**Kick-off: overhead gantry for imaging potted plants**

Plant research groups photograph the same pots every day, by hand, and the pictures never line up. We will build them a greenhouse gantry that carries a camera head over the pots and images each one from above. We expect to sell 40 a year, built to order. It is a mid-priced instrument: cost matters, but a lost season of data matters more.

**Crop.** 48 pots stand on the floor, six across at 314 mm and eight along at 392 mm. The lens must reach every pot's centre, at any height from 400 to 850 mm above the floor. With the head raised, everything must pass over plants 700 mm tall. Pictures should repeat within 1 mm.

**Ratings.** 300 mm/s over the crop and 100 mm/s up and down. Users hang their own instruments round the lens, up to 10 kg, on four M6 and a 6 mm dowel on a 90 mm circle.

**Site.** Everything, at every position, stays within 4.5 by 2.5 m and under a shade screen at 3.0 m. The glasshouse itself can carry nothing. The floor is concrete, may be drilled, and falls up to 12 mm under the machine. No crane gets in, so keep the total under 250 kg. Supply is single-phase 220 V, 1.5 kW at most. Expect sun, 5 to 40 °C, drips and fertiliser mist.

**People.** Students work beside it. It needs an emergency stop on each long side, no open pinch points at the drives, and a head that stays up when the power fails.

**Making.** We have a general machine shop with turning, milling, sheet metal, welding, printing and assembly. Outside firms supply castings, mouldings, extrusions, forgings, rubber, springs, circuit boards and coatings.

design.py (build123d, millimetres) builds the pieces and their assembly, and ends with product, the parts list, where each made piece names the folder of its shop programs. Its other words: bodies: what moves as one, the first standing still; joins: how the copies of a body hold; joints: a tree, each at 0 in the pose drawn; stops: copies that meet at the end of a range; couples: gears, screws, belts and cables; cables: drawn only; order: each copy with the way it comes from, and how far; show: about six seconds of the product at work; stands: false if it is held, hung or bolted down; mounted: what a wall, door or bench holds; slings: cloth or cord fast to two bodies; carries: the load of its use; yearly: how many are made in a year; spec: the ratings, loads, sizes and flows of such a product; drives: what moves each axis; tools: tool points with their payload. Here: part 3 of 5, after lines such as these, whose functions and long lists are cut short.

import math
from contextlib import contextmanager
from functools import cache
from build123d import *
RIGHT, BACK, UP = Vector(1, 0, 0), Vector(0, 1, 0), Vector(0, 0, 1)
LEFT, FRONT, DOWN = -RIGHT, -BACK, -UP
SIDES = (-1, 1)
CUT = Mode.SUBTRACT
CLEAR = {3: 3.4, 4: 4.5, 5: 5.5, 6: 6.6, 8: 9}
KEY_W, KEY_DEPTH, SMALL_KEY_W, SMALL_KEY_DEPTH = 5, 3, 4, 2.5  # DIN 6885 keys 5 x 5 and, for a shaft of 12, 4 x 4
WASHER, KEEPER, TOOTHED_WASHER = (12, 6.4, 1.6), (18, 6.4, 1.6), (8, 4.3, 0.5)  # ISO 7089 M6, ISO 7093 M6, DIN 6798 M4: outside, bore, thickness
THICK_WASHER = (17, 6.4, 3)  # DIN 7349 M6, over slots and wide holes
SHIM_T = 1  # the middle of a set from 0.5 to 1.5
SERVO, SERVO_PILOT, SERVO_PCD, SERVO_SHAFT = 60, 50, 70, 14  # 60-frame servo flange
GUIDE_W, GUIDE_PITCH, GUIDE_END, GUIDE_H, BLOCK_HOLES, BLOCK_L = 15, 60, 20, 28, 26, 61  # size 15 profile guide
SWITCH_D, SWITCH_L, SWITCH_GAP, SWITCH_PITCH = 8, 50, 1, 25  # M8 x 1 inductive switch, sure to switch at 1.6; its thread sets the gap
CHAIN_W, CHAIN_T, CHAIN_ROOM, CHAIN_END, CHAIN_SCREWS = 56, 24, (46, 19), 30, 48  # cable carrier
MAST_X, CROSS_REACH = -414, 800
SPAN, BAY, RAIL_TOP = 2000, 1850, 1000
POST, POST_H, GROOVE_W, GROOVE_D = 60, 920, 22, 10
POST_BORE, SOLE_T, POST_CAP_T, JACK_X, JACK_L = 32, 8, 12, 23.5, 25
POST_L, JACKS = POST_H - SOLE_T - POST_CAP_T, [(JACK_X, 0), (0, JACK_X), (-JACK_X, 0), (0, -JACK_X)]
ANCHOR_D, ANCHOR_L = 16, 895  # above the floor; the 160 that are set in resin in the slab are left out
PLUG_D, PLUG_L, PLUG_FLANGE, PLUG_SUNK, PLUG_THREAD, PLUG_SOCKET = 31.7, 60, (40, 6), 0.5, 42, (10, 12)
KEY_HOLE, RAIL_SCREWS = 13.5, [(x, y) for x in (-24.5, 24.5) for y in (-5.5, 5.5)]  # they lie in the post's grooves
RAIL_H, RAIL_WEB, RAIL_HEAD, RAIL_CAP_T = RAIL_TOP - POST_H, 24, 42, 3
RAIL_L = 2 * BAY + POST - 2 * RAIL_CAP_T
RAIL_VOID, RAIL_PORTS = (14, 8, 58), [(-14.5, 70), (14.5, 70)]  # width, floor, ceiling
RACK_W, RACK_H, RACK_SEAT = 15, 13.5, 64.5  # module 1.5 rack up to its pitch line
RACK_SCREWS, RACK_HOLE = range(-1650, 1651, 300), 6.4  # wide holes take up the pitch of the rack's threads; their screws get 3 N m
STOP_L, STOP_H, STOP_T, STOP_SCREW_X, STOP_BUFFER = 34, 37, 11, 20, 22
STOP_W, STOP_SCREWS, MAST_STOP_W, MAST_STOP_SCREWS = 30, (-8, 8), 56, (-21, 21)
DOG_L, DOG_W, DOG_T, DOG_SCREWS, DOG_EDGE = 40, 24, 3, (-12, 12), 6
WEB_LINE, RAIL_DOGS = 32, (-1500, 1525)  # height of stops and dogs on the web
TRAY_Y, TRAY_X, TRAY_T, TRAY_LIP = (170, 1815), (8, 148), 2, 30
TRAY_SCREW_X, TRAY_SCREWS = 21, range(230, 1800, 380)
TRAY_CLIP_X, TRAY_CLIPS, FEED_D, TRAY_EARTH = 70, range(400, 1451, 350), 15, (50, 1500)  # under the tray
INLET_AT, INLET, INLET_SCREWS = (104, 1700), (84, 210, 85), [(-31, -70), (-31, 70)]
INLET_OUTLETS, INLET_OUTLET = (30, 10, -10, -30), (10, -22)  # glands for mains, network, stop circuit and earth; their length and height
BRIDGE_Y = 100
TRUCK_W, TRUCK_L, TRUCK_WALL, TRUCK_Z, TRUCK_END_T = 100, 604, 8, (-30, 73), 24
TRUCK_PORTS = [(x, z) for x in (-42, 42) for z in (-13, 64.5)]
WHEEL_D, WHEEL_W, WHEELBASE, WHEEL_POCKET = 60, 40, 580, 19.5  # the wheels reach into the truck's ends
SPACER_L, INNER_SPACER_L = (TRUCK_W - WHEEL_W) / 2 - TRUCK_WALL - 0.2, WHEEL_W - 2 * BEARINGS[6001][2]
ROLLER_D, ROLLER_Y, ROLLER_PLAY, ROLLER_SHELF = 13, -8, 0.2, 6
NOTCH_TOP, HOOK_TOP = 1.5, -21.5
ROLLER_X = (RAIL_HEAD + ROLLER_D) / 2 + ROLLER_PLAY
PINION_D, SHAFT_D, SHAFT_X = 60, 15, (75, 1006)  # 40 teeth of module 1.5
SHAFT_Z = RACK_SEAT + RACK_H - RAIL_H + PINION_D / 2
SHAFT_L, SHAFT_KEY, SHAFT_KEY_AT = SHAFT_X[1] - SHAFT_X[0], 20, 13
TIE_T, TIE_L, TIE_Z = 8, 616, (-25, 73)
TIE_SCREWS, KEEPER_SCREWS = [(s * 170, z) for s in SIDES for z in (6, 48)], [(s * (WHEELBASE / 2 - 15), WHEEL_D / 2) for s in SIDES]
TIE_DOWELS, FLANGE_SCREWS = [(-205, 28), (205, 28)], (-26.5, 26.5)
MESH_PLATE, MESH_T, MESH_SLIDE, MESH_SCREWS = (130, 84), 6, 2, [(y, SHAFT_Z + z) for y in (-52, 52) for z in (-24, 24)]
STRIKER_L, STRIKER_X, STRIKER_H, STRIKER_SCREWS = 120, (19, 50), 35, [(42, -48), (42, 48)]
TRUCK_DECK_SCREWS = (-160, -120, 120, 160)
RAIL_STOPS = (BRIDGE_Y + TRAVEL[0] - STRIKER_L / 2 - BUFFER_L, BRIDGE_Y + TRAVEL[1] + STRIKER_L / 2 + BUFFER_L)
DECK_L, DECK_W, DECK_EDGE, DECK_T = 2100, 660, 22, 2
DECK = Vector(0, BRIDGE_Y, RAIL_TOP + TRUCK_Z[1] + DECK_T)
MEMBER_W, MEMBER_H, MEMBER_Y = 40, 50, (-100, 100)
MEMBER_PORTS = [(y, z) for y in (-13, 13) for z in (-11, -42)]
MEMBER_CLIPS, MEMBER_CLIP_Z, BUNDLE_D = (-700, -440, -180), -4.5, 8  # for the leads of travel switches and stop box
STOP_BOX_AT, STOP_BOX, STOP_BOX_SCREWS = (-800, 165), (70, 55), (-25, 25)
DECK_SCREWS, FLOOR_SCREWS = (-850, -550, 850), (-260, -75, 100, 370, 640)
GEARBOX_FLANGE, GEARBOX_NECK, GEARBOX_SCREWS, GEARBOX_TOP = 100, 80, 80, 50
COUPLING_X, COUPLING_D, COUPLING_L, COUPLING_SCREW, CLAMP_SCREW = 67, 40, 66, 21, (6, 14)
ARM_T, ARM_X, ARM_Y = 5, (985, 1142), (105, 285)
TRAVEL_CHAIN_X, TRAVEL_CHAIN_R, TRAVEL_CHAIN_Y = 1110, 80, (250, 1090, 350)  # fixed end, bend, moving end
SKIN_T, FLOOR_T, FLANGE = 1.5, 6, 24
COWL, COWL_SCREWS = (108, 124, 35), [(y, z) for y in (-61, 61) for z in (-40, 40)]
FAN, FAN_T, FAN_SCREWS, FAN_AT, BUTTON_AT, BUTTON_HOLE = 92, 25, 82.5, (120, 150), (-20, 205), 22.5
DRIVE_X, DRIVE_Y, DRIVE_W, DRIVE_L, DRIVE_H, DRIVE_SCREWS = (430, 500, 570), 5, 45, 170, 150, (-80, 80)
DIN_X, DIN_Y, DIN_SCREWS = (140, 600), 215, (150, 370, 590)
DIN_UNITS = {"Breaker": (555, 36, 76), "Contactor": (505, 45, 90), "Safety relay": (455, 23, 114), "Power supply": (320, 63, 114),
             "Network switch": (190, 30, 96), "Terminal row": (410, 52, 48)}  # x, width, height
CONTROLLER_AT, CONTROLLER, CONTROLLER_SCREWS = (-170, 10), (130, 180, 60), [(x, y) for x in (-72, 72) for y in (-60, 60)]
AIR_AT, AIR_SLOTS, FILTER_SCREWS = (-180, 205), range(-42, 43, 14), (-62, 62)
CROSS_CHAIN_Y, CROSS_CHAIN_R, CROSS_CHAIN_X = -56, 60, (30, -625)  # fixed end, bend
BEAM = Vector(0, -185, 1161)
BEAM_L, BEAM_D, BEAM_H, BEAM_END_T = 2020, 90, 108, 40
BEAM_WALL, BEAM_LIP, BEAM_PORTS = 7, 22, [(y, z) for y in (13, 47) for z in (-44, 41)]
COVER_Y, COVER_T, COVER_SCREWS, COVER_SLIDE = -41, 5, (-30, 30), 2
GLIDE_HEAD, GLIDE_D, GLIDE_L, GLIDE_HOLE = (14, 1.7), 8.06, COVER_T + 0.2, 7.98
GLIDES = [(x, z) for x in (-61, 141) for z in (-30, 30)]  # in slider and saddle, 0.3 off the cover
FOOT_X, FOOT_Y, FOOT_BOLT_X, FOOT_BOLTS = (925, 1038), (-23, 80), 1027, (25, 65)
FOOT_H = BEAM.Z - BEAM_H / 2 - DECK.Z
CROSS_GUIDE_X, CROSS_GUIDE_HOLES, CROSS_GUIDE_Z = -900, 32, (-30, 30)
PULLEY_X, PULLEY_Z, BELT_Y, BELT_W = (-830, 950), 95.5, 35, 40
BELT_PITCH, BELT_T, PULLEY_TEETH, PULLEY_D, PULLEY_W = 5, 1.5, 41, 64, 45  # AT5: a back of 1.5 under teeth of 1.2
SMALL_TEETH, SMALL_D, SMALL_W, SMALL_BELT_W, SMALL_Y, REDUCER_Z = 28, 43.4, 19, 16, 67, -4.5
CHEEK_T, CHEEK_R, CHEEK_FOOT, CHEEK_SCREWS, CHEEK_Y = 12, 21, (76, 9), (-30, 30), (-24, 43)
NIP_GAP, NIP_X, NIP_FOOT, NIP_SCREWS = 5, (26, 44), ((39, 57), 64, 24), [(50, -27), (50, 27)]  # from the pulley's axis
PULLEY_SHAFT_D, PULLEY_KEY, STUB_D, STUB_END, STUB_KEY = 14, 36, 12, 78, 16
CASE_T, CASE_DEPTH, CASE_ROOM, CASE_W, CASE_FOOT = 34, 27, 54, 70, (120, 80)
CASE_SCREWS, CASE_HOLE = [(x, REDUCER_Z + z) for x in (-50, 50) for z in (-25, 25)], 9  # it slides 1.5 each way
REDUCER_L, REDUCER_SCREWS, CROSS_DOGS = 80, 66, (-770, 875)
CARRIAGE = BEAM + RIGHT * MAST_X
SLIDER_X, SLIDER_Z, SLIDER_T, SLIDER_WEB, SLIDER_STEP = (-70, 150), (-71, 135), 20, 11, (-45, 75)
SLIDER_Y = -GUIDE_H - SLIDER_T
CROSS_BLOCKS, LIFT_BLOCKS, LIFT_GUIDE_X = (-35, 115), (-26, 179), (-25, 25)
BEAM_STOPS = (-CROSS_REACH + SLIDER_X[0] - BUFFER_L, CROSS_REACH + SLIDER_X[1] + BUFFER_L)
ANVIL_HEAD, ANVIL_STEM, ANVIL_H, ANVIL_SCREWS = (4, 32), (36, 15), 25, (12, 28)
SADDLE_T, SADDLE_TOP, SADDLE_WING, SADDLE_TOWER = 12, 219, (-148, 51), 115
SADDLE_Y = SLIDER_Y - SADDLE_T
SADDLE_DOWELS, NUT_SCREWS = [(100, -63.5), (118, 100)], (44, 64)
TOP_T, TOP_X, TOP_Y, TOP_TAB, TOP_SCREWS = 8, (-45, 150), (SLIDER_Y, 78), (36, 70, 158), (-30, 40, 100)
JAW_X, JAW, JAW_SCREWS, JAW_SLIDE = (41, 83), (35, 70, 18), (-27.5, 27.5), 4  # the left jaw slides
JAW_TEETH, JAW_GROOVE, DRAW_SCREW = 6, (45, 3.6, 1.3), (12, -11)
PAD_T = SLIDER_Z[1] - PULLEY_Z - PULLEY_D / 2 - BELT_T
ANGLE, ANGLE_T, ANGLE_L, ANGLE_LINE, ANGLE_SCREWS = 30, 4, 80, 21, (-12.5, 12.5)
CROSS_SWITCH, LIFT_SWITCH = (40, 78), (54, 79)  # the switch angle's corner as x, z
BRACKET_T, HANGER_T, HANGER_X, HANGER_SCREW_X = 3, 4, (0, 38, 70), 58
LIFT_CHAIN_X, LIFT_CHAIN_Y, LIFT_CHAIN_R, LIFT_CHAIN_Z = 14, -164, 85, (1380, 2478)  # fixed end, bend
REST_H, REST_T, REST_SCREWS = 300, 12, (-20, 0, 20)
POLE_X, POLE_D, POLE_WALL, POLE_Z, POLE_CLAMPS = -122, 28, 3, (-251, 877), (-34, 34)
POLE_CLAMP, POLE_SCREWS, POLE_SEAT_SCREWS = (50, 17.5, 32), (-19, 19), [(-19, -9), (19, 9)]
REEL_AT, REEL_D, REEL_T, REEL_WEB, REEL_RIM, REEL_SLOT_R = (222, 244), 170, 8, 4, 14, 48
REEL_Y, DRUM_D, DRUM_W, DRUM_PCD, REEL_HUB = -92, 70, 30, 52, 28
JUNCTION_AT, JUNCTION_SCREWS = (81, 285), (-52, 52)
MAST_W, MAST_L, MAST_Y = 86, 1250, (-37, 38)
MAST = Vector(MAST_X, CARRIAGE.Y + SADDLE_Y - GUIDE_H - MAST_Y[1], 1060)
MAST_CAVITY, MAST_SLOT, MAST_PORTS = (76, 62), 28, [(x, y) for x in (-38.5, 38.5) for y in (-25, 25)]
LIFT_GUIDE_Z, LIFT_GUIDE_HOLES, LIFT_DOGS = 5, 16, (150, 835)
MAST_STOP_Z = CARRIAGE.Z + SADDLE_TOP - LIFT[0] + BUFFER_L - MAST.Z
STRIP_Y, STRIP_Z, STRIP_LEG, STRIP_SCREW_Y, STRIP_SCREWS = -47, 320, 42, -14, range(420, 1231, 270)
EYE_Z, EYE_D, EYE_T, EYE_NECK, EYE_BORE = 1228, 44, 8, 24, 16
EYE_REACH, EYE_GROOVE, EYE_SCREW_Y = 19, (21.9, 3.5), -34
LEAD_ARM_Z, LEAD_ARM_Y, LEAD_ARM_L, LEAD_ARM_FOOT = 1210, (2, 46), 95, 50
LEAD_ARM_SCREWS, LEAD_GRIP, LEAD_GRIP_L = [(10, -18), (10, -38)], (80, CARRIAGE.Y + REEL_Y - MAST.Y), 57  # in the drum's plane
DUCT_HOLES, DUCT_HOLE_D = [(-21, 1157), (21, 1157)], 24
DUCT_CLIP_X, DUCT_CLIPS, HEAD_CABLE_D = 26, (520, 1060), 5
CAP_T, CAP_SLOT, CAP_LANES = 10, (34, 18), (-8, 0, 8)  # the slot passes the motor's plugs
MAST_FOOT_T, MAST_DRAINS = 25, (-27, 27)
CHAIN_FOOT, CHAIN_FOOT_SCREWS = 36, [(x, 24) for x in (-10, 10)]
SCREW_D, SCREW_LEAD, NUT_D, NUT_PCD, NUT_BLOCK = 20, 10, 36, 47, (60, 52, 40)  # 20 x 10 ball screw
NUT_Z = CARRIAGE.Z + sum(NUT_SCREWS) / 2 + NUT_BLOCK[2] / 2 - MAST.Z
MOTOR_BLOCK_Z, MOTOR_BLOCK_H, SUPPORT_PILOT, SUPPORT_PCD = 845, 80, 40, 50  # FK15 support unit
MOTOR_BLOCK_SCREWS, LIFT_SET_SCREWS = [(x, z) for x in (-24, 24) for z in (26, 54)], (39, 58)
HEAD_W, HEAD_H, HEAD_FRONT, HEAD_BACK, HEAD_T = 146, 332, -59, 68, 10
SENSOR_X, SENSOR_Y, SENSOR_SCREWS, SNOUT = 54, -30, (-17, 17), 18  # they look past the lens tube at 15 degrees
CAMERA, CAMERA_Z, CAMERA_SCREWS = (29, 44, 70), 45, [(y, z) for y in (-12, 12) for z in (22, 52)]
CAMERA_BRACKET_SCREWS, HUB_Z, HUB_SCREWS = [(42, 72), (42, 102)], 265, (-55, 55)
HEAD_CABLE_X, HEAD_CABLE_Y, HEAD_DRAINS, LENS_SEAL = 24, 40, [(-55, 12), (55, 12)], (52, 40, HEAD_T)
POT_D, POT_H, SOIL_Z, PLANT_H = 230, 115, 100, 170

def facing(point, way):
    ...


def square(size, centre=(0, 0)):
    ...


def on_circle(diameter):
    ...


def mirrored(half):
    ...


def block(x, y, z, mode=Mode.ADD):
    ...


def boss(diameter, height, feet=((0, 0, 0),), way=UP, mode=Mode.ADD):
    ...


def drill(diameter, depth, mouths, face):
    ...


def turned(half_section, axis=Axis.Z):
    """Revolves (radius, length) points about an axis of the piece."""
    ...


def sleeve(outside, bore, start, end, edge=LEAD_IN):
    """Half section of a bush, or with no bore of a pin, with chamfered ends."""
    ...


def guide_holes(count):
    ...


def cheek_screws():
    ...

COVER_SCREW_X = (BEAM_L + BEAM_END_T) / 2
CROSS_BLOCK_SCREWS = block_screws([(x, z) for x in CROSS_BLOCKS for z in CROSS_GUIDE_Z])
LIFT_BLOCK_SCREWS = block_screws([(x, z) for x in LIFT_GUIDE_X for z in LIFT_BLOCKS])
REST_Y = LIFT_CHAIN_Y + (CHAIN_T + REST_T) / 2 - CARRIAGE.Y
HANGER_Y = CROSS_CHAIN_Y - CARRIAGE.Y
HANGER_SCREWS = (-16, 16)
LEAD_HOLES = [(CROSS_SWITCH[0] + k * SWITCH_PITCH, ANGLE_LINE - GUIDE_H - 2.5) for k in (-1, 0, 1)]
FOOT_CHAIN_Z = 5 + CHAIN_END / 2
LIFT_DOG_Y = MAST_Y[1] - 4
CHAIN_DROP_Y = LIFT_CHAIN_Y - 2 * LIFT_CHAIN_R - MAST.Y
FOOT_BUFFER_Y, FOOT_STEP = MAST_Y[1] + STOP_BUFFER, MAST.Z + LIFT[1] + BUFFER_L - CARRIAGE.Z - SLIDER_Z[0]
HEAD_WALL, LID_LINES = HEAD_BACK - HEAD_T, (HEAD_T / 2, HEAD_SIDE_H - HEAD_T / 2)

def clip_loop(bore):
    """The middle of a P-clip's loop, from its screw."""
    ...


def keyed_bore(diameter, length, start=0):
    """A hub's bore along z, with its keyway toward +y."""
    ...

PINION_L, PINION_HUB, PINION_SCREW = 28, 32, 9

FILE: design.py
@cache
def make_pulley(diameter, teeth, width, bore=PULLEY_SHAFT_D, flanged=True):
    """An AT5 pulley, along z from its middle."""
    with BuildPart() as pulley:
        with BuildSketch():
            Circle(diameter / 2)
            with PolarLocations(diameter / 2, teeth):
                Rectangle(2.4, 2.7, mode=CUT)
        extrude(amount=width / 2, both=True)
        if flanged:
            boss(diameter + 6, 1.2, [(0, 0, -width / 2), (0, 0, width / 2 - 1.2)])
        keyed_bore(bore, width, -width / 2)
        drill(5, diameter / 2, [(0, diameter / 2, 0)], BACK)
    return pulley.part


@cache
def make_belt(centres, diameter, width):  # without its teeth
    with BuildPart() as belt:
        with BuildSketch():
            SlotCenterToCenter(centres, diameter + 2 * BELT_T)
            SlotCenterToCenter(centres, diameter, mode=CUT)
        extrude(amount=width / 2, both=True)
    return belt.part


SUPPORT_Z = MOTOR_BLOCK_Z - 15
SCREW_KEY = Plane((0, 6 - SMALL_KEY_DEPTH, SUPPORT_Z + 54), x_dir=UP, z_dir=BACK)


@cache
def make_ball_screw():
    with BuildPart() as screw:
        r, top = SCREW_D / 2, SUPPORT_Z + 62
        turned([(0, -9.5), (7, -9.5), (7.5, -9), (7.5, -0.5), (r, -0.5), (r, SUPPORT_Z), (7.5, SUPPORT_Z), (7.5, SUPPORT_Z + 43), (6, SUPPORT_Z + 43), (6, top), (0, top)])
        with BuildSketch(SCREW_KEY):
            SlotOverall(14, SMALL_KEY_W)
        extrude(amount=SMALL_KEY_DEPTH, mode=CUT)
    return screw.part


@cache
def make_ball_nut():
    with BuildPart() as nut:
        boss(58, 10)
        block((-30, 30), (-22, 22), (0, 10), Mode.INTERSECT)
        boss(NUT_D, 47, way=DOWN)
        drill(SCREW_D + 0.06, 57, [(0, 0, 10)], UP)
        drill(CLEAR[6], 10, [(x, y, 10) for x, y in on_circle(NUT_PCD)], UP)
    return nut.part


@cache
def make_screw_support_housing():
    with BuildPart() as housing:
        with BuildSketch():
            RectangleRounded(52, 52, 6)
        extrude(amount=15)
        boss(SUPPORT_PILOT, 32)
        drill(24.06, 32, [(0, 0, 0)], DOWN)
        drill(32.06, 18.1, [(0, 0, 6.95)], DOWN)
        drill(CLEAR[5], 15, [(x, y, 0) for x, y in on_circle(SUPPORT_PCD)], DOWN)
    return housing.part


@cache
def make_screw_support_rings():
    """The paired inner rings with their collars and lock nut."""
    with BuildPart() as rings:
        turned([(7.5, 0), (12, 0), (12, 7), (16, 7), (16, 25), (12, 25), (12, 33), (11, 33), (11, 43), (7.5, 43)])
    return rings.part


@cache
def make_switch():
    with BuildPart() as switch:
        turned(sleeve(SWITCH_D, 0, 0, SWITCH_L))
    return switch.part


CHAIN_HOLES = [(CHAIN_END / 2, side * CHAIN_SCREWS / 2) for side in SIDES]


@cache
def make_chain_end():
    """Screws to the machine; its two cheeks clip the carrier's end, and the cables are tied to its comb."""
    with BuildPart() as end:
        block((0, CHAIN_END + 12), (-CHAIN_W / 2 - 2, CHAIN_W / 2 + 2), (-CHAIN_T / 2, CHAIN_T / 2))
        with Locations((CHAIN_END + 6, 0, 0)):
            Box(12, CHAIN_W, CHAIN_T, mode=CUT)
        Box(2 * CHAIN_END, CHAIN_SCREWS - 8, CHAIN_ROOM[1], mode=CUT)
        with GridLocations(0, 8, 1, 4):
            Box(20, 3, CHAIN_T, mode=CUT)
        drill(4, CHAIN_T, [(x, y, CHAIN_T / 2) for x, y in CHAIN_HOLES], UP)
    return end.part


@cache
def make_chain(fixed, moving, radius):
    """A cable carrier: the bend lies about the origin, the fixed run below and the moving run above, both toward -x."""
    with BuildPart() as chain:
        for (width, thick), mode in (((CHAIN_W, CHAIN_T), Mode.ADD), (CHAIN_ROOM, CUT)):
            with BuildSketch(Plane.XZ):
                with BuildLine():
                    Line((CHAIN_END - fixed, -radius), (0, -radius))
                    CenterArc((0, 0), radius, -90, 180)
                    Line((0, radius), (CHAIN_END - moving, radius))
                trace(line_width=thick)
            extrude(amount=width / 2, both=True, mode=mode)
        with BuildSketch(Plane.XZ):
            with Locations(*((-x, side * (radius + CHAIN_T / 2)) for side, run in zip(SIDES, (fixed, moving)) for x in range(20, int(run) - CHAIN_END - 15, 40))):
                Rectangle(1.5, 3)
            with PolarLocations(radius + CHAIN_T / 2, 6, -75, 180):
                Rectangle(3, 3)
        extrude(amount=CHAIN_W / 2, both=True, mode=CUT)
    return chain.part


TRAVEL_CHAIN = (TRAVEL_CHAIN_Y[1] - TRAVEL_CHAIN_Y[0], TRAVEL_CHAIN_Y[1] - TRAVEL_CHAIN_Y[2], TRAVEL_CHAIN_R)
CROSS_CHAIN = (CROSS_CHAIN_X[0] - CROSS_CHAIN_X[1], MAST_X + HANGER_X[0] + CHAIN_END - CROSS_CHAIN_X[1], CROSS_CHAIN_R)
LIFT_CHAIN = (LIFT_CHAIN_Z[1] - LIFT_CHAIN_Z[0], LIFT_CHAIN_Z[1] - (MAST.Z + MAST_L + CAP_T + FOOT_CHAIN_Z - CHAIN_END / 2), LIFT_CHAIN_R)
DRUM_Z = SLIDER_Y - REEL_Y - DRUM_W / 2


@cache
def make_reel_axle():
    with BuildPart() as axle:
        r, middle = REEL_HUB / 2, DRUM_Z + DRUM_W / 2
        turned([(4, -20), (10, -20), (10, 0), (r, 0), (r, middle - 4), (r + 4, middle - 4), (r + 4, middle + 4), (r, middle + 4),
                (r, DRUM_Z + DRUM_W + 5), (r - 2, DRUM_Z + DRUM_W + REEL_T), (0, DRUM_Z + DRUM_W + REEL_T), (0, 10), (4, 10)])
    return axle.part


@cache
def make_reel_drum():
    with BuildPart() as drum:
        boss(DRUM_D, DRUM_W)
        drill(REEL_HUB + 0.06, DRUM_W, [(0, 0, 0)], DOWN)
        drill(REEL_HUB + 8.2, 8.2, [(0, 0, DRUM_W / 2 - 4.1)], DOWN)
        drill(4, DRUM_W, [(x, y, 0) for x, y in on_circle(DRUM_PCD)], DOWN)
    return drum.part


# ---- Bought electrics and sensors. Each stands on z = 0 with its sockets on top.
def sockets(points, top, size=(11, 11)):
    with Locations(*((x, y, top) for x, y in points)):
        Box(*size, 8, align=(Align.CENTER, Align.CENTER, Align.MIN))


def case_with_tabs(width, length, height, tabs, tab_size):
    """A case on a base that is wide enough for its screws."""
    block((-width / 2, width / 2), (-length / 2, length / 2), (0, height))
    block((-tab_size[0] / 2, tab_size[0] / 2), (-tab_size[1] / 2, tab_size[1] / 2), (0, 3))
    drill(CLEAR[4], 3, [(x, y, 3) for x, y in tabs], UP)


DRIVE_PORTS = {"motor": (-11, -58), "brake": (11, -58), "encoder": (11, -34), "signals": (-11, -34), "stop in": (11, -10), "stop out": (-11, -10),
               "bus in": (-11, 20), "bus out": (11, 20), "mains in": (11, 54), "mains out": (-11, 54)}
DIN_PORTS, DIN_DEPTH, DIN_LIFT = (-36, -18, 0, 18, 36), 90, 3
CONTROLLER_PORTS = (-60, -30, 0, 30)


@cache
def make_servo_drive():
    with BuildPart() as drive:
        case_with_tabs(DRIVE_W, DRIVE_L - 22, DRIVE_H, [(0, y) for y in DRIVE_SCREWS], (DRIVE_W, DRIVE_L + 2))
        with Locations(*((-DRIVE_W / 2, 0, z) for z in range(14, 100, 10))):
            Box(16, DRIVE_L, 6, mode=CUT)
        sockets(DRIVE_PORTS.values(), DRIVE_H, (14, 14))
    return drive.part


@cache
def make_controller():
    width, length, height = CONTROLLER
    with BuildPart() as controller:
        case_with_tabs(width, length, height, CONTROLLER_SCREWS, (width + 26, length))
        with Locations(*((x, 0, height) for x in range(-56, 25, 10))):
            Box(5, length, 24, mode=CUT)
        sockets([(48, y) for y in CONTROLLER_PORTS], height, (15, 15))
    return controller.part


@cache
def make_top_hat_rail():
    """EN 60715 top-hat rail 35 x 7.5."""
    with BuildPart() as rail:
        with BuildSketch(Plane.YZ.offset(DIN_X[0])):
            Polygon(*mirrored([(13.5, 0), (13.5, 6.5), (17.5, 6.5), (17.5, 7.5), (12.5, 7.5), (12.5, 1)]), align=None)
        extrude(amount=DIN_X[1] - DIN_X[0])
        drill(CLEAR[4], 1, [(x, 0, 1) for x in DIN_SCREWS], UP)
    return rail.part


@cache
def make_rail_unit(name):
    """A unit with its own clip for the top-hat rail."""
    _, width, height = DIN_UNITS[name]
    with BuildPart() as unit:
        block((-width / 2, width / 2), (-DIN_DEPTH / 2, DIN_DEPTH / 2), (DIN_LIFT, height))
        block((-width, width), (-16.8, 16.8), (0, 7.5), CUT)
        block((-width, width), (-17.5, 17.5), (6.5, 7.5), CUT)
        sockets([(0, y) for y in DIN_PORTS], height, (width - 8, 12))
    return unit.part


@cache
def make_fan():
    with BuildPart() as fan:
        with BuildSketch():
            RectangleRounded(FAN, FAN, 5)
            Circle(FAN / 2 - 2, mode=CUT)
        extrude(amount=FAN_T)
        boss(34, FAN_T - 4, [(0, 0, 2)])
        with PolarLocations(30, 7), Locations((0, 0, FAN_T / 2)):
            Box(29, 20, 1.2, rotation=(35, 0, 0))
        drill(4, FAN_T, [(x, y, 0) for x, y in square(FAN_SCREWS)], DOWN)
    return fan.part

@cache
def make_spray_cowl():
    """Open downward only, toward -y. Its mat is left out"""
    width, height, depth = COWL
    with BuildPart() as cowl:
        case_with_tabs(width, height, depth, COWL_SCREWS, (width + 28, height))
        block((2 - width / 2, width / 2 - 2), (-height / 2, height / 2 - 4), (0, depth - 2), CUT)
    return cowl.part


@cache
def make_air_filter():
    with BuildPart() as air_filter:
        case_with_tabs(108, 104, 14, [(x, 0) for x in FILTER_SCREWS], (138, 104))
        with Locations(*((x, 0, 0) for x in AIR_SLOTS)):
            Box(9, 92, 28, mode=CUT)
    return air_filter.part


def mushroom(base):
    turned([(0, base), (14, base), (14, base + 10), (11, base + 10), (11, base + 20), (20, base + 20), (20, base + 28), (13, base + 33), (0, base + 33)])


@cache
def make_stop_button():
    with BuildPart() as button:
        mushroom(0)
        boss(22, 45, way=DOWN)
    return button.part


@cache
def make_stop_box():
    """Its gland reaches down through the deck."""
    width, height = STOP_BOX
    with BuildPart() as box:
        with BuildSketch():
            RectangleRounded(width, width, 6)
        extrude(amount=height)
        boss(12, 6, way=DOWN)
        drill(22, 47, [(0, 0, height)], UP)
        drill(3, height + 6, [(0, 0, height)], UP)
        drill(4, 10, [(x, 0, 0) for x in STOP_BOX_SCREWS], DOWN)
    return box.part


@cache
def make_inlet_box():
    """Hangs under the tray, with z = 0 on top. Reset button, stop button, isolator, mains inlet and network socket stand out beyond the tray's edge."""
    (width, length, height), (gland, gland_z) = INLET, INLET_OUTLET
    face, middle = width / 2, -height / 2
    with BuildPart() as box:
        with BuildSketch():
            RectangleRounded(width, length, 4)
        extrude(amount=-height)
        boss(28, 12, [(face, y, middle) for y in (80, 30, -25)], RIGHT)
        boss(40, 20, [(face + 12, 30, middle)], RIGHT)
        block((face + 12, face + 28), (-29, -21), (middle - 18, middle + 18))
        boss(26, 14, [(face, -75, middle + side * 18) for side in SIDES], RIGHT)
        boss(15, gland, [(x, -length / 2, gland_z) for x in INLET_OUTLETS], FRONT)
        drill(5, 12, [(x, y, 0) for x, y in INLET_SCREWS], UP)
    return box.part


@cache
def make_earth_lug():
    with BuildPart() as lug:
        boss(10, 1)
        block((-2.5, 2.5), (-12, 0), (0, 1))
        block((-2.5, 2.5), (-18, -10), (0, 5))
        drill(CLEAR[4], 1, [(0, 0, 0)], DOWN)
    return lug.part


JUNCTION_PORTS = range(-36, 37, 18)


@cache
def make_junction_box():
    with BuildPart() as box:
        case_with_tabs(30, 92, 24, [(0, y) for y in JUNCTION_SCREWS], (30, 116))
        for side in SIDES:
            boss(9, 6, [(side * 15, y, 14) for y in JUNCTION_PORTS], RIGHT * side)
        boss(14, 8, [(0, -30, 24)])
    return box.part


@cache
def make_pole_sensor(height):
    with BuildPart() as sensor:
        turned([(0, -20), (POLE_D / 2 - POLE_WALL - 0.1, -20), (POLE_D / 2 - POLE_WALL - 0.1, 0), (POLE_D / 2, 0), (POLE_D / 2, height - 2), (POLE_D / 2 - 2, height), (0, height)])
        drill(4, 10, [(0, POLE_D / 2 - POLE_WALL, -12)], BACK)
    return sensor.part


@cache
def make_camera():
    width, depth, height = CAMERA
    with BuildPart() as camera:
        block((-width / 2, width / 2), (-depth / 2, depth / 2), (0, height))
        turned([(0, -100), (16, -104), (16, -108), (21, -108), (21, -70), (22, -70), (22, -50), (20, -50), (20, -12), (13, -8), (13, 0), (0, 0)])
        sockets([(0, 0)], height, (15, 15))
        drill(3, 6, [(width / 2, y, z) for y, z in CAMERA_SCREWS], RIGHT)
    return camera.part


@cache
def make_head_sensor(width, height):
    with BuildPart() as sensor:
        block((-width / 2, width / 2), (-22, 22), (0, height))
        boss(SNOUT, HEAD_T, way=DOWN)
        sockets([(0, -10)], height)
        drill(3, 8, [(0, y, 0) for y in SENSOR_SCREWS], DOWN)
    return sensor.part


@cache
def make_sensor_hub():
    with BuildPart() as hub:
        case_with_tabs(96, 44, 30, [(x, 0) for x in HUB_SCREWS], (124, 44))
        boss(11, 6, [(side * HEAD_CABLE_X, 22, HEAD_WALL - HEAD_CABLE_Y) for side in SIDES], BACK)
        boss(11, 6, [(x, -22, HEAD_WALL - HEAD_CABLE_Y) for x in (-40, 0, 40)], FRONT)
    return hub.part


@cache
def make_pot():
    with BuildPart() as pot:
        r = POT_D / 2
        turned([(0, 0), (r - 16, 0), (r - 6, 10), (r, POT_H - 10), (r - 4, POT_H), (r - 16, POT_H), (r - 20, SOIL_Z - 30), (0, SOIL_Z - 30)])
    return pot.part


@cache
def make_soil():
    with BuildPart() as soil:
        turned([(0, 0), (POT_D / 2 - 20.2, 0), (POT_D / 2 - 17.6, 30), (10, 30), (10, 5), (0, 5)])
    return soil.part


@cache
def make_plant():
    """A rosette: five spreading leaves and four upright ones on a short stem."""
    with BuildPart() as plant:
        boss(20, 60, [(0, 0, -25)])
        for count, first, lean, length, foot in ((5, 0, 32, 175, 16), (4, 25, 58, PLANT_H - 15, 24)):
            for k in range(count):
                way = Vector(math.cos(math.radians(lean)), 0, math.sin(math.radians(lean))).rotate(Axis.Z, first + 360 * k / count)
                with BuildSketch(Plane((0, 0, foot), x_dir=way, z_dir=way.cross(UP.cross(way)))):
                    Polygon(*((length * u, length * v) for v, u in mirrored([(0.02, 0), (0.04, 0.25), (0.22, 0.48), (0.26, 0.7), (0.17, 0.9), (0.03, 1)])[::-1]), align=None)
                extrude(amount=2)
    return plant.part


# ---- Where each copy stands, what it moves with, and the order in which it goes in
PLACES, BODIES, JOINS, ORDER, FASTENERS = {}, {"frame": []}, [], [], {}
BENCHES = [ORDER]
SCREW_STANDARDS = {"Cap": "ISO4762", "Button": "ISO7380", "Countersunk": "ISO10642", "Set": "ISO4026"}


def at(origin, x_dir=RIGHT, z_dir=UP):
    return Location(Plane(origin, x_dir=x_dir, z_dir=z_dir))


def toward(base, way):
    return Plane(base).from_local_coords(way) - base.position


def place(piece, body, *spots):
    known = PLACES.setdefault(piece, [])
    names = [f"{piece}-{len(known) + k + 1}" for k in range(len(spots))]
    known.extend(spots)
    BODIES.setdefault(body, []).extend(names)
    return names


def put(names, way, travel):
    BENCHES[-1].append({"put": list(names), "from": [round(v, 6) for v in way], "travel": travel})
    return names


def fit(piece, body, spots, way, travel):
    return put(place(piece, body, *spots), way, travel)


def lay(piece, body, spot, how="threaded"):
    """For belts, cable carriers and tape, which bend on their way in."""
    names = place(piece, body, spot)
    BENCHES[-1].append({"put": names, "in_place": how})
    return names


def join(names, others, how):
    JOINS.extend([name, others[k % len(others)], how] for k, name in enumerate(names))


def screws(style, size, length, body, bases, heads, face, travel=None):
    """Screws whose heads bear at these points of each base. All are A2-70, and those in metal go in with threadlocker."""
    piece = f"{style} screw M{size}x{length}"
    FASTENERS[piece] = {"bought": f"{SCREW_STANDARDS[style]} M{size}x{length}", "finish": "stainless steel"}
    return fit(piece, body, [base * facing(head, face) for base in bases for head in heads], toward(bases[0], face), travel or length + 15)


@contextmanager
def bench(name, way, travel):
    """What is built aside, and then put in as one."""
    BENCHES.append([])
    yield
    ORDER.append({"group": name, "steps": BENCHES.pop()})
    put([f"@{name}"], way, travel)


def bearing(number, inner_body, outer_body, spot, way, travel=15):
    inner, outer = place(f"Bearing {number} inner ring", inner_body, spot), place(f"Bearing {number} outer ring", outer_body, spot)
    put(inner + outer, way, travel)
    return inner, outer


def servo(axis, body, flange, brake=False):
    kind, way = "Brake servo" if brake else "Servo", toward(flange, UP)
    stator, rotor = place(f"{kind} stator", body, flange), place(f"{kind} rotor", f"{axis} rotor", flange)
    put(stator + rotor, way, 40)
    screws("Cap", 5, 16, body, [flange], [(x, y, 8) for x, y in on_circle(SERVO_PCD)], UP, 170)
    return stator + rotor


def stop_with_buffer(body, spot, piece="Stop", holes=STOP_SCREWS):
    with bench(f"{piece.lower()} {len(PLACES.get(piece, [])) + 1}", toward(spot, UP), 50):
        fit(piece, body, [spot], toward(spot, UP), 5)
        buffer = fit("Buffer", body, [spot * facing((0, 0, STOP_BUFFER), LEFT)], toward(spot, LEFT), 15)
    screws("Cap", 5, 18, body, [spot], [(STOP_SCREW_X, y, STOP_T) for y in holes], UP)
    return buffer[0]


def carriage_plate(piece, thickness, anvil_spots, glide_y, glide_way):
    """Slider or saddle, with its two anvils and four glides. Gives the anvils."""
    plate = fit(piece, "carriage", [Pos(CARRIAGE)], UP, 10)
    anvils = fit("Anvil", "carriage", anvil_spots, -glide_way, 10)
    screws("Cap", 5, 16, "carriage", anvil_spots, [(x, 0, 5.5 - thickness) for x in ANVIL_SCREWS], DOWN)
    join(fit("Glide bush", "carriage", [facing(CARRIAGE + (x, glide_y, z), glide_way) for x, z in GLIDES], glide_way, 10), plate, "press")
    return anvils


def dogs(body, spots):
    fit("Switch dog", body, spots, toward(spots[0], UP), 10)
    screws("Button", 4, 8, body, spots, [(x, DOG_EDGE, DOG_T) for x in DOG_SCREWS], UP)


def switches(body, tips, nut_at):
    way = toward(tips[0], UP)
    fit("Switch", body, tips, way, SWITCH_L)
    fit("Switch nut", body, [tip * Pos(0, 0, nut_at) for tip in tips], way, SWITCH_L - nut_at + 2)


def switch_angle(body, spot, reach):
    """An angle with its three switches, whose tips stand out by reach."""
    fit("Switch angle", body, [spot], toward(spot, BACK), 10)
    screws("Cap", 4, 14, body, [spot], [(x, ANGLE_T, ANGLE_LINE) for x in ANGLE_SCREWS], BACK)
    switches(body, [spot * Pos(k * SWITCH_PITCH, ANGLE_LINE, -reach) * Rot(0, 0, 30) for k in (-1, 0, 1)], reach + ANGLE_T)


def clips(bore, body, spots):
    way = toward(spots[0], UP)
    fit(f"Clip {bore}", body, spots, way, 15)
    screws("Button", 4, 8, body, spots, [(0, 0, 2)], UP)
    return [(spot * Pos(clip_loop(bore))).position for spot in spots]


def washers(piece, body, spots):
    return fit(piece, body, spots, toward(spots[0], UP), 15)


def earth_lug(body, spot):
    """A lug on a toothed washer, which bites through the coat. Gives its place."""
    lug = spot * Pos(0, 0, TOOTHED_WASHER[2])
    washers("Toothed washer", body, [spot])
    washers("Earth lug", body, [lug])
    return lug


def earth_stud(panel, spot, body="bridge", sheet=SKIN_T):
    """Pressed through a sheet; spot lies on the side of its head and looks through."""
    join(fit("Earth stud", body, [spot], toward(spot, DOWN), 12), panel, "press")
    lug = earth_lug(body, spot * Pos(0, 0, sheet))
    fit("Earth nut", body, [lug * Pos(0, 0, 1)], toward(spot, UP), 10)
    return lug


def guides(piece, body, spots, holes):
    fit(piece, body, spots, toward(spots[0], UP), 40)
    screws("Cap", 4, 16, body, spots, [(x, 0, 9.7) for x in guide_holes(holes)], UP)


# Frame
post_spots = [Pos(side * SPAN / 2, y, 0) for side in SIDES for y in (-BAY, 0, BAY)]
rail_spots = [Pos(side * SPAN / 2, 0, POST_H) for side in SIDES]
fit("Anchor rod", "frame", post_spots, UP, 10)
soles = fit("Floor sole", "frame", post_spots, UP, ANCHOR_L + 10)
screws("Set", 6, JACK_L, "frame", post_spots, [(x, y, JACK_L) for x, y in JACKS], UP)
fit("Post", "frame", [spot * Pos(0, 0, SOLE_T) for spot in post_spots], UP, ANCHOR_L)
fit("Post cap", "frame", [spot * Pos(0, 0, SOLE_T + POST_L) for spot in post_spots], UP, 10)
fit("Post plug", "frame", [spot * Pos(0, 0, POST_H - PLUG_SUNK) for spot in post_spots], UP, PLUG_L + 10)
fit("Rail", "frame", rail_spots, UP, 20)
for side in SIDES:  # sideways into the post's groove, then up
    names = screws("Cap", 5, 20, "frame", post_spots, [(x, y, SOLE_T + POST_L) for x, y in RAIL_SCREWS if x * side > 0], DOWN)
    ORDER[-1] = {"put": names, "path": [list(DOWN * 25), list(RIGHT * side * 30)]}
racks = fit("Rack", "frame", [spot * Pos(0, 0, RACK_SEAT) for spot in rail_spots], UP, 25)
screws("Cap", 5, 14, "frame", rail_spots, [(0, y, RAIL_VOID[2]) for y in RACK_SCREWS], DOWN, 85)

# Bridge
deck_spot, beam_spot, carriage_spot = Pos(DECK), Pos(BEAM), Pos(CARRIAGE)
truck_spots = [at((side * SPAN / 2, BRIDGE_Y, RAIL_TOP), RIGHT * side) for side in SIDES]
tie_spots = [truck * Pos(-TRUCK_W / 2, 0, 0) for truck in truck_spots]
shaft_axis = Vector(0, BRIDGE_Y, RAIL_TOP + SHAFT_Z)
pulley_axes = [BEAM + (x, BELT_Y, PULLEY_Z) for x in PULLEY_X]
case_spot = beam_spot * Pos(PULLEY_X[1], BEAM_D, 0)
reducer_spot = case_spot * at((0, CASE_T, REDUCER_Z), LEFT, BACK)
pinions, wheels, rollers = [], {}, {}


def on_shaft(x, side):
    """A hub on the cross shaft: its z outward, its keyway down."""
    return at(shaft_axis + RIGHT * side * x, FRONT * side, RIGHT * side)


def build_truck(side, truck):
    outward = RIGHT * side
    fit("Truck", "bridge", [truck], UP, 10)
    for end in SIDES:
        name, along = f"wheel {len(wheels) + 1}", toward(truck, BACK * end)
        hub = truck * at((0, end * WHEELBASE / 2, WHEEL_D / 2), DOWN, RIGHT)
        with bench(name, along, 100):
            wheel, wheels[name] = fit("Wheel", name, [hub], UP, 10), hub.position
            fit("Bearing spacer", "bridge", [hub * Pos(0, 0, -INNER_SPACER_L / 2)], outward, WHEEL_W)
            for face in SIDES:
                _, outer = bearing(6001, "bridge", name, hub * facing((0, 0, face * WHEEL_W / 2), DOWN * face), outward * face)
                join(outer, wheel, "press")
        fit("Wheel spacer", "bridge", [hub * facing((0, 0, face * WHEEL_W / 2), UP * face) for face in SIDES], along, 80)
        fit("Wheel axle", "bridge", [hub * Pos(0, 0, -TRUCK_W / 2)], -outward, TRUCK_W + 5)
        cap = truck * at((0, end * TRUCK_L / 2, 0), LEFT * end)
        with bench(f"truck end {len(wheels)}", along, 30):
            fit("Truck end", "bridge", [cap], along, 10)
            for flank in SIDES if side < 0 else ():  # the left truck guides, the right one floats
                name, stud = f"roller {len(rollers) + 1}", cap * Pos(flank * ROLLER_X, ROLLER_Y, NOTCH_TOP)
                put(place("Guide roller", name, stud) + place("Roller stud", "bridge", stud), DOWN, 50)
                fit("Roller nut", "bridge", [stud * Pos(0, 0, ROLLER_SHELF)], UP, 10)
                rollers[name] = stud.position
        screws("Cap", 5, 30, "bridge", [cap], [(x, 5.5 - TRUCK_END_T, z) for x, z in TRUCK_PORTS], FRONT)
    striker = at(truck.position + UP * TRUCK_Z[0])
    fit("Striker", "bridge", [striker], DOWN, 10)
    screws("Cap", 5, 40, "bridge", [striker], [(x, y, 5.5 - STRIKER_H) for x, y in STRIKER_SCREWS], DOWN)


def pulley(piece, body, hub, way, key_top, screw):
    """A pulley, with its set screw on the key."""
    fit(piece, body, [hub], way, 90)
    screws("Set", 5, screw, body, [hub], [(0, key_top + screw, 0)], BACK, 30)


def build_pulley_unit(body, axis, driven):
    shaft = fit("Drive shaft" if driven else "Pulley shaft", body, [Pos(axis)], UP, 10)
    fit(f"Key {PULLEY_KEY}", body, [at(axis + UP * (PULLEY_SHAFT_D / 2 - KEY_DEPTH), BACK)], UP, 10)
    pulley("Belt pulley", body, at(axis, LEFT, BACK), FRONT, PULLEY_SHAFT_D / 2 + 2, 12)
    for side, y in zip(SIDES, CHEEK_Y):
        inner, _ = bearing(6001, body, "bridge", facing(axis + BACK * y, BACK * side), BACK * side, 40)
        join(inner, shaft, "press")
        fit("Drive cheek" if driven and side > 0 else "Pulley cheek", "bridge", [at(axis + BACK * y, LEFT * side)], BACK * side, 40)
    if driven:
        keyway_floor = STUB_D / 2 - SMALL_KEY_DEPTH
        fit("Drive key", body, [at(axis + (0, SMALL_Y, keyway_floor), BACK)], UP, 10)
        pulley("Transfer pulley", body, at(axis + BACK * SMALL_Y, LEFT, BACK), BACK, keyway_floor + SMALL_KEY_W, 6)


def build_beam():
    fit("Beam", "bridge", [beam_spot], UP, 10)
    guide_spots = [at(BEAM + (CROSS_GUIDE_X, 0, z), RIGHT, FRONT) for z in CROSS_GUIDE_Z]
    guides("Cross guide", "bridge", guide_spots, CROSS_GUIDE_HOLES)
    for x in CROSS_BLOCKS[::-1]:
        fit("Guide block", "carriage", [at(CARRIAGE + (x, 0, z), RIGHT, FRONT) for z in CROSS_GUIDE_Z], LEFT, 800)
    with bench("slider", FRONT, 30):
        anvil_spots = [at(CARRIAGE + (x, -GUIDE_H, 0), LEFT * side, BACK) for side, x in zip(SIDES, SLIDER_X)]
        anvils = carriage_plate("Slider", SLIDER_WEB, anvil_spots, -GUIDE_H - SLIDER_WEB, FRONT)
    screws("Cap", 4, 12, "carriage", [carriage_spot], [(x, 4.5 - GUIDE_H - SLIDER_WEB, z) for x, z in CROSS_BLOCK_SCREWS], FRONT)
    buffers = [stop_with_buffer("bridge", at(BEAM + RIGHT * x, RIGHT * side, FRONT)) for side, x in zip(SIDES, BEAM_STOPS)]
    for side, piece in zip(SIDES, ("Left beam end", "Right beam end")):
        end = Pos(BEAM + RIGHT * side * BEAM_L / 2)
        fit(piece, "bridge", [end], RIGHT * side, 10)
        screws("Cap", 6, 50, "bridge", [end], [(side * (BEAM_END_T - 6.5), y, z) for y, z in BEAM_PORTS], RIGHT * side)
    fit("Beam cover", "bridge", [beam_spot * Pos(0, COVER_Y, 0)], FRONT, 20)
    screws("Button", 4, 12, "bridge", [beam_spot], [(-COVER_SCREW_X, COVER_Y - COVER_T, z) for z in COVER_SCREWS], FRONT)
    bushes = [facing(BEAM + (COVER_SCREW_X, COVER_Y - GLIDE_L, z), FRONT) for z in COVER_SCREWS]
    fit("Glide bush", "bridge", bushes, FRONT, 10)
    screws("Button", 4, 16, "bridge", bushes, [(0, 0, GLIDE_HEAD[1])], UP)
    fit("Cheek shim", "bridge", [at(BEAM + (x, BELT_Y + y + side * CHEEK_T / 2, BEAM_H / 2), LEFT * side) for x in PULLEY_X for side, y in zip(SIDES, CHEEK_Y)], UP, 10)
    for body, axis, driven in zip(("idler", "drive pulley"), pulley_axes, (False, True)):
        with bench(f"{body} unit", UP, 20):
            build_pulley_unit(body, axis, driven)
    screws("Cap", 5, 16, "bridge", [beam_spot], [(x, y, BEAM_H / 2 + SHIM_T + CHEEK_FOOT[1]) for x, y in cheek_screws()], UP)
    for side, axis in zip(SIDES, pulley_axes):
        guard = at(axis, LEFT * side)
        fit("Nip guard", "bridge", [guard], LEFT * side, 30)
        screws("Button", 5, 30, "bridge", [guard], [(x, y, BEAM_H / 2 + NIP_FOOT[2] - PULLEY_Z) for x, y in NIP_SCREWS], UP)
    lay("Transfer belt", "bridge", at(BEAM + (PULLEY_X[1], BELT_Y + SMALL_Y, (PULLEY_Z + REDUCER_Z) / 2), UP, BACK))
    with bench("cross drive", BACK, 50):  # the reducer's pulley has no flanges, and slides into the hanging belt
        put(place("Reducer case", "bridge", reducer_spot) + place("Reducer input", "cross rotor", reducer_spot) + place("Reducer output", "reducer shaft", reducer_spot), UP, 10)
        pulley("Reducer pulley", "reducer shaft", reducer_spot * Pos(0, 0, BELT_Y + SMALL_Y - BEAM_D - CASE_T), FRONT, PULLEY_SHAFT_D / 2 + 2, 6)
        fit("Belt case", "bridge", [case_spot], FRONT, 40)
        screws("Cap", 5, 16, "bridge", [reducer_spot], [(x, y, 8) for x, y in square(REDUCER_SCREWS)], UP)
        motor = servo("cross", "bridge", reducer_spot * Pos(0, 0, REDUCER_L))
    washers("Thick washer", "bridge", [case_spot * facing((x, CASE_T, z), BACK) for x, z in CASE_SCREWS])
    screws("Cap", 6, 45, "bridge", [case_spot], [(x, CASE_T + THICK_WASHER[2], z) for x, z in CASE_SCREWS], BACK)
    dogs("bridge", [at(BEAM + (x, DOG_W / 2 - BEAM_LIP, BEAM_H / 2), LEFT) for x in CROSS_DOGS])
    return motor, list(zip(anvils, buffers))


with bench("bridge", FRONT, BAY + DECK_W):
    fit("Cross member", "bridge", [deck_spot * Pos(0, y, -DECK_T) for y in MEMBER_Y], UP, 10)
    for side, tie in zip(SIDES, tie_spots):
        plate = fit("Tie plate", "bridge", [tie], RIGHT * side, 10)
        screws("Countersunk", 6, 25, "bridge", [tie], [(0, member + y, TIE_Z[1] + z) for member in MEMBER_Y for y, z in MEMBER_PORTS], RIGHT)
        join(fit("Dowel 6x14", "bridge", [tie * facing((-TIE_T, y, z), RIGHT) for y, z in TIE_DOWELS], RIGHT * side, 20), plate, "press")
        fit("Mesh plate", "bridge", [tie * Pos(-TIE_T, 0, 0)], LEFT * side, 10)
        washers("Washer", "bridge", [tie * facing((-TIE_T - MESH_T, y, z), LEFT) for y, z in MESH_SCREWS])
        screws("Cap", 6, 14, "bridge", [tie], [(-TIE_T - MESH_T - WASHER[2], y, z) for y, z in MESH_SCREWS], LEFT)
    member_clips = clips(BUNDLE_D, "bridge", [at(DECK + (x, MEMBER_Y[1] + MEMBER_W / 2, MEMBER_CLIP_Z - DECK_T), LEFT, BACK) for x in MEMBER_CLIPS])
    fit("Deck", "bridge", [deck_spot], UP, 30)
    screws("Button", 6, 10, "bridge", [deck_spot], [(x, y, 0) for x in DECK_SCREWS for y in MEMBER_Y], UP)
    stop_box_spot = deck_spot * Pos(*STOP_BOX_AT, 0)
    fit("Stop box", "bridge", [stop_box_spot], UP, 10)
    screws("Button", 4, 8, "bridge", [stop_box_spot], [(x, 0, -DECK_T) for x in STOP_BOX_SCREWS], DOWN)
    fit("Stop button", "bridge", [stop_box_spot * Pos(0, 0, STOP_BOX[1])], UP, 55)
    fit("Housing floor", "bridge", [deck_spot], UP, 10)
    screws("Button", 6, 16, "bridge", [deck_spot], [(x, y, FLOOR_T) for x in FLOOR_SCREWS for y in MEMBER_Y], UP)
    put(place("Gearbox case", "bridge", Pos(shaft_axis)) + place("Gearbox input", "travel rotor", Pos(shaft_axis))
        + place("Gearbox output", "cross shaft", on_shaft(0, 1)), DOWN, 110)
    screws("Cap", 6, 16, "bridge", [deck_spot], [(x, y, FLOOR_T) for x, y in square(GEARBOX_SCREWS)], UP)
    travel_motor = servo("travel", "bridge", deck_spot * Pos(0, 0, GEARBOX_TOP))
    for side, truck, tie in zip(SIDES, truck_spots, tie_spots):
        outward, coupling = RIGHT * side, on_shaft(COUPLING_X, side)
        hub = fit("Shaft coupling", "cross shaft", [coupling], outward, 35)
        screws("Set", 5, 10, "cross shaft", [coupling], [(0, SHAFT_D / 2 + 12, -COUPLING_SCREW)], BACK)
        join(hub, fit("Cross shaft", "cross shaft", [at(shaft_axis + outward * SHAFT_X[0], outward)], outward, SHAFT_X[1]), "clamp")
        screws("Cap", 6, 16, "cross shaft", [coupling], [(*CLAMP_SCREW, COUPLING_SCREW)], RIGHT)
        flange = on_shaft((SPAN - TRUCK_W) / 2 - TIE_T, side)
        put(place("Flange bearing housing", "bridge", flange) + place("Flange bearing ring", "cross shaft", flange), outward, 75)
        screws("Cap", 6, 12, "bridge", [flange], [(x, 0, 6) for x in FLANGE_SCREWS], UP)
        screws("Set", 4, 4, "cross shaft", [flange], [(0, SHAFT_D / 2 + 4, 17)], BACK)
        fit(f"Key {SHAFT_KEY}", "cross shaft", [at(shaft_axis + outward * (SHAFT_X[1] - SHAFT_KEY_AT) + DOWN * (SHAFT_D / 2 - KEY_DEPTH), RIGHT, DOWN)], DOWN, 10)
        pinion = on_shaft(SHAFT_X[1] - PINION_L, side)
        pinions += fit("Pinion", "cross shaft", [pinion], outward, 35)
        screws("Set", 5, 6, "cross shaft", [pinion], [(0, SHAFT_D / 2 + 8, PINION_SCREW)], BACK)
        with bench(f"truck {len(pinions)}", outward, 120):
            build_truck(side, truck)
        screws("Button", 6, 16, "bridge", [tie], [(-TIE_T, y, z) for y, z in TIE_SCREWS], LEFT)
        washers("Keeper washer", "bridge", [tie * facing((-TIE_T, y, z), LEFT) for y, z in KEEPER_SCREWS])
        screws("Button", 6, 16, "bridge", [tie], [(-TIE_T - KEEPER[2], y, z) for y, z in KEEPER_SCREWS], LEFT)
    arm_bolts = [(SPAN / 2, y, ARM_T) for y in TRUCK_DECK_SCREWS[2:]]
    screws("Button", 6, 10, "bridge", [deck_spot], [(side * SPAN / 2, y, 0) for side in SIDES for y in TRUCK_DECK_SCREWS if side < 0 or y < 0], UP)
    fit("Chain arm", "bridge", [deck_spot], UP, 10)
    screws("Button", 6, 16, "bridge", [deck_spot], arm_bolts, UP)
    fit("Beam foot", "bridge", [at((side * FOOT_BOLT_X, BEAM.Y, DECK.Z + FOOT_H / 2), RIGHT * side, UP * side) for side in SIDES], UP, 10)
    with bench("beam", UP, 40):
        cross_motor, cross_stops = build_beam()
    screws("Cap", 8, 60, "bridge", [Pos(0, BEAM.Y, RAIL_TOP)], [(side * FOOT_BOLT_X, y, TRUCK_Z[1] - TRUCK_WALL) for side in SIDES for y in FOOT_BOLTS], DOWN, 170)

for side in SIDES:
    caps = [spot * at((0, side * RAIL_L / 2, 0), LEFT * side) for spot in rail_spots]
    fit("Rail cap", "frame", caps, BACK * side, 10)
    screws("Button", 5, 12, "frame", caps, [(x, -RAIL_CAP_T, z) for x, z in RAIL_PORTS], FRONT)
travel_buffers = [stop_with_buffer("frame", spot * at((RAIL_WEB / 2, y, WEB_LINE), BACK * side, RIGHT)) for spot in rail_spots for side, y in zip(SIDES, RAIL_STOPS)]
dogs("frame", [rail_spots[0] * at((RAIL_WEB / 2, y, WEB_LINE), BACK, RIGHT) for y in RAIL_DOGS])
switch_line = RAIL_WEB / 2 + DOG_T + SWITCH_GAP
travel_switches = [rail_spots[0] * at((switch_line, BRIDGE_Y + k * SWITCH_PITCH, WEB_LINE - DOG_EDGE), BACK, RIGHT) for k in (-1, 0, 1)]
switches("bridge", travel_switches, STRIKER_X[1] - switch_line)

# Tray and inlet box
tray_spot = rail_spots[1]
inlet_spot = tray_spot * Pos(*INLET_AT, -TRAY_T)
with bench("tray", DOWN, 40):
    tray = fit("Chain tray", "frame", [tray_spot], UP, 10)
    join(fit("Clinch nut", "frame", [tray_spot * Pos(TRAY_CLIP_X, y, 0) for y in TRAY_CLIPS], UP, 5), tray, "press")
    tray_lug = earth_stud(tray, tray_spot * at((*TRAY_EARTH, 0), RIGHT, DOWN), "frame", TRAY_T)
screws("Button", 5, 10, "frame", [tray_spot], [(TRAY_SCREW_X, y, -TRAY_T) for y in TRAY_SCREWS], DOWN)
tray_clips = clips(FEED_D, "frame", [tray_spot * at((TRAY_CLIP_X, y, -TRAY_T), FRONT, DOWN) for y in TRAY_CLIPS])
fit("Inlet box", "frame", [inlet_spot], DOWN, 20)
screws("Button", 5, 12, "frame", [inlet_spot], [(x, y, TRAY_T) for x, y in INLET_SCREWS], UP)

# Carriage
top_spot = carriage_spot * Pos(0, 0, SLIDER_Z[1])
jaw_spots = [top_spot * at((x, BELT_Y, -PAD_T), LEFT * side) for side, x in zip(SIDES, JAW_X)]
rest_spot = top_spot * Pos(LIFT_CHAIN_X, REST_Y, TOP_T)
switch_angle("carriage", carriage_spot * Pos(CROSS_SWITCH[0], -GUIDE_H, CROSS_SWITCH[1]), CROSS_SWITCH[1] - BEAM_H / 2 - DOG_T - SWITCH_GAP)
fit("Belt jaw", "carriage", jaw_spots, UP, 30)
for jaw in jaw_spots:  # started here; with the top plate on, they draw the belt to 400 N, and the sliding jaw is then screwed tight
    screws("Cap", 5, 50, "carriage", [jaw], [(5.5 - JAW[0] / 2, *DRAW_SCREW)], LEFT)
lay("Cross belt", "bridge", at((pulley_axes[0] + pulley_axes[1]) / 2, RIGHT, BACK))
fit("Belt pad", "carriage", jaw_spots, UP, 10)
with bench("top plate", UP, 100):
    fit("Top plate", "carriage", [top_spot], UP, 10)
    fit("Chain hanger", "carriage", [top_spot * Pos(0, HANGER_Y, 0)], DOWN, 10)
    screws("Cap", 5, 10, "carriage", [top_spot], [(HANGER_SCREW_X, HANGER_Y + y, -HANGER_T) for y in HANGER_SCREWS], DOWN)
    fit("Chain rest", "carriage", [rest_spot], UP, 10)
    screws("Countersunk", 6, 20, "carriage", [rest_spot], [(x, 0, -TOP_T) for x in REST_SCREWS], DOWN)
    fit("Plate grommet", "carriage", [top_spot * Pos(x, y, 0) for x, y in LEAD_HOLES], UP, 15)
screws("Cap", 6, 20, "carriage", [top_spot], [(x, SLIDER_Y + SLIDER_T / 2, TOP_T) for x in TOP_SCREWS], UP)
washers("Thick washer", "carriage", [jaw * Pos(0, y, PAD_T + TOP_T) for jaw in jaw_spots for y in JAW_SCREWS])
screws("Cap", 6, 30, "carriage", jaw_spots, [(0, y, PAD_T + TOP_T + THICK_WASHER[2]) for y in JAW_SCREWS], UP)
join(fit("Dowel 6x20", "carriage", [carriage_spot * facing((x, SLIDER_Y - 10, z), BACK) for x, z in SADDLE_DOWELS], FRONT, 20), ["Slider-1"], "press")

# Mast
mast_spot = Pos(MAST)
nut_spot, support_spot, block_spot = (mast_spot * Pos(0, 0, z) for z in (NUT_Z, SUPPORT_Z, MOTOR_BLOCK_Z))
cap_spot, pole_spot = mast_spot * Pos(0, 0, MAST_L), carriage_spot * Pos(POLE_X, SADDLE_Y - POLE_CLAMP[1] - 0.5, 0)
chain_foot_spot = cap_spot * Pos(LIFT_CHAIN_X, CHAIN_DROP_Y + CHAIN_T / 2, CAP_T)

with bench("mast", FRONT, 30):
    fit("Mast", "mast", [mast_spot], UP, 10)
    with bench("lift drive", UP, MAST_L + 20):
        put(place("Ball screw", "lift rotor", mast_spot) + place("Ball nut", "carriage", nut_spot), UP, 10)
        put(place("Screw support housing", "mast", support_spot) + place("Screw support rings", "lift rotor", support_spot), UP, 70)
        fit("Screw key", "lift rotor", [mast_spot * Location(SCREW_KEY)], BACK, 10)
        fit("Motor block", "mast", [block_spot], UP, 60)
        screws("Cap", 5, 25, "mast", [support_spot], [(x, y, 0) for x, y in on_circle(SUPPORT_PCD)], DOWN)
        coupling = block_spot * Pos(0, 0, sum(LIFT_SET_SCREWS) / 2)
        fit("Lift coupling", "lift rotor", [coupling], UP, 55)
        lift_motor = servo("lift", "mast", block_spot * Pos(0, 0, MOTOR_BLOCK_H), brake=True)
        screws("Set", 5, 6, "lift rotor", [block_spot], [(0, key + 6, z) for key, z in zip((SCREW_KEY.origin.Y + SMALL_KEY_W, SERVO_SHAFT / 2 + 2), LIFT_SET_SCREWS)], BACK, 30)
        fit("Nut block", "carriage", [nut_spot], DOWN, NUT_Z + 20)
        screws("Cap", 6, 20, "carriage", [nut_spot], [(x, y, 10) for x, y in on_circle(NUT_PCD)], UP)
        inner, _ = bearing(6002, "lift rotor", "mast", mast_spot * Pos(0, 0, -9.5), DOWN)
        join(inner, ["Ball screw-1"], "press")
    screws("Button", 6, 16, "mast", [block_spot], [(x, MAST_Y[0], z) for x, z in MOTOR_BLOCK_SCREWS], FRONT)
    guides("Lift guide", "mast", [at(MAST + (x, MAST_Y[1], LIFT_GUIDE_Z), UP, BACK) for x in LIFT_GUIDE_X], LIFT_GUIDE_HOLES)
    for z, way, travel in zip(LIFT_BLOCKS, (DOWN, UP), (130, 720)):
        fit("Guide block", "carriage", [at(CARRIAGE + (x, SADDLE_Y - GUIDE_H, z), UP, BACK) for x in LIFT_GUIDE_X], way, travel)
    fit("Mast foot", "mast", [mast_spot], DOWN, 20)
    screws("Cap", 5, 35, "mast", [mast_spot], [(x, y, -MAST_FOOT_T) for x, y in MAST_PORTS], DOWN)
    foot_buffer = fit("Buffer", "mast", [mast_spot * Pos(0, FOOT_BUFFER_Y, -FOOT_STEP)], UP, 15)[0]
    fit("Nut shim", "carriage", [at(CARRIAGE + (0, SADDLE_Y - SHIM_T, sum(NUT_SCREWS) / 2), UP, BACK)], BACK, 10)
    with bench("saddle", BACK, 30):
        anvil_spots = [at(CARRIAGE + (0, SADDLE_Y, z), way, FRONT) for z, way in ((SADDLE_TOP, DOWN), (SLIDER_Z[0], UP))]
        lift_anvils = carriage_plate("Saddle", SADDLE_T, anvil_spots, SLIDER_Y, BACK)
    screws("Cap", 4, 12, "carriage", [carriage_spot], [(x, SLIDER_Y - 4.5, z) for x, z in LIFT_BLOCK_SCREWS], BACK)
    screws("Cap", 6, 20, "carriage", [carriage_spot], [(0, SLIDER_Y - 6.5, z) for z in NUT_SCREWS], BACK)
    fit("Pole seat", "carriage", [pole_spot * Pos(0, 0, z) for z in POLE_CLAMPS], FRONT, 10)
    screws("Cap", 5, 16, "carriage", [carriage_spot], [(POLE_X + x, SLIDER_Y - 5.5, clamp + z) for x, z in POLE_SEAT_SCREWS for clamp in POLE_CLAMPS], BACK)
    top_buffer = stop_with_buffer("mast", at(MAST + (0, MAST_Y[1], MAST_STOP_Z), UP, BACK), "Mast stop", MAST_STOP_SCREWS)
    dogs("mast", [at(MAST + (MAST_W / 2, LIFT_DOG_Y + DOG_EDGE, z), UP, RIGHT) for z in LIFT_DOGS])
    fit("Duct grommet", "mast", [facing(MAST + (x, -MAST_CAVITY[1] / 2, z), FRONT) for x, z in DUCT_HOLES], FRONT, 15)
    duct_clips = {side: clips(HEAD_CABLE_D, "mast", [at(MAST + (side * DUCT_CLIP_X, MAST_Y[0], z), UP * side, FRONT) for z in DUCT_CLIPS]) for side in SIDES}
    fit("Face strip", "mast", [mast_spot], FRONT, 50)
    for side in SIDES:
        screws("Button", 4, 6, "mast", [mast_spot], [(side * (MAST_W / 2 + SKIN_T), STRIP_SCREW_Y, z) for z in STRIP_SCREWS], RIGHT * side)
    fit("Cable eye", "mast", [facing(MAST + (0, STRIP_Y, EYE_Z), FRONT)], FRONT, 25)
    fit("Eye grommet", "mast", [facing(MAST + (0, STRIP_Y + EYE_REACH, EYE_Z), FRONT)], FRONT, 35)
    screws("Set", 3, 6, "mast", [mast_spot], [(0, EYE_SCREW_Y, EYE_Z + EYE_GROOVE[0] / 2 + 6)], UP)
    arm_spot = mast_spot * Pos(MAST_W / 2, 0, LEAD_ARM_Z)
    fit("Cable arm", "mast", [arm_spot], RIGHT, 10)
    screws("Button", 4, 8, "mast", [arm_spot], [(BRACKET_T, y, z) for y, z in LEAD_ARM_SCREWS], RIGHT)
    fit("Spiral gland", "mast", [arm_spot * facing((*LEAD_GRIP, -BRACKET_T), DOWN)], DOWN, 15)
    fit("Gland nut", "mast", [arm_spot * Pos(*LEAD_GRIP, 0)], UP, 10)
    mast_cap = fit("Mast cap", "mast", [cap_spot], UP, 10)
    screws("Cap", 5, 16, "mast", [cap_spot], [(x, y, CAP_T - 5.5) for x, y in MAST_PORTS], UP)
    join(fit("Cap grommet", "mast", [cap_spot * Pos(LIFT_CHAIN_X, CHAIN_DROP_Y, 0)], UP, 15), mast_cap, "press")
    fit("Chain foot", "mast", [chain_foot_spot], UP, 10)
    screws("Cap", 5, 12, "mast", [chain_foot_spot], [(x, y, BRACKET_T) for x, y in CHAIN_FOOT_SCREWS], UP)
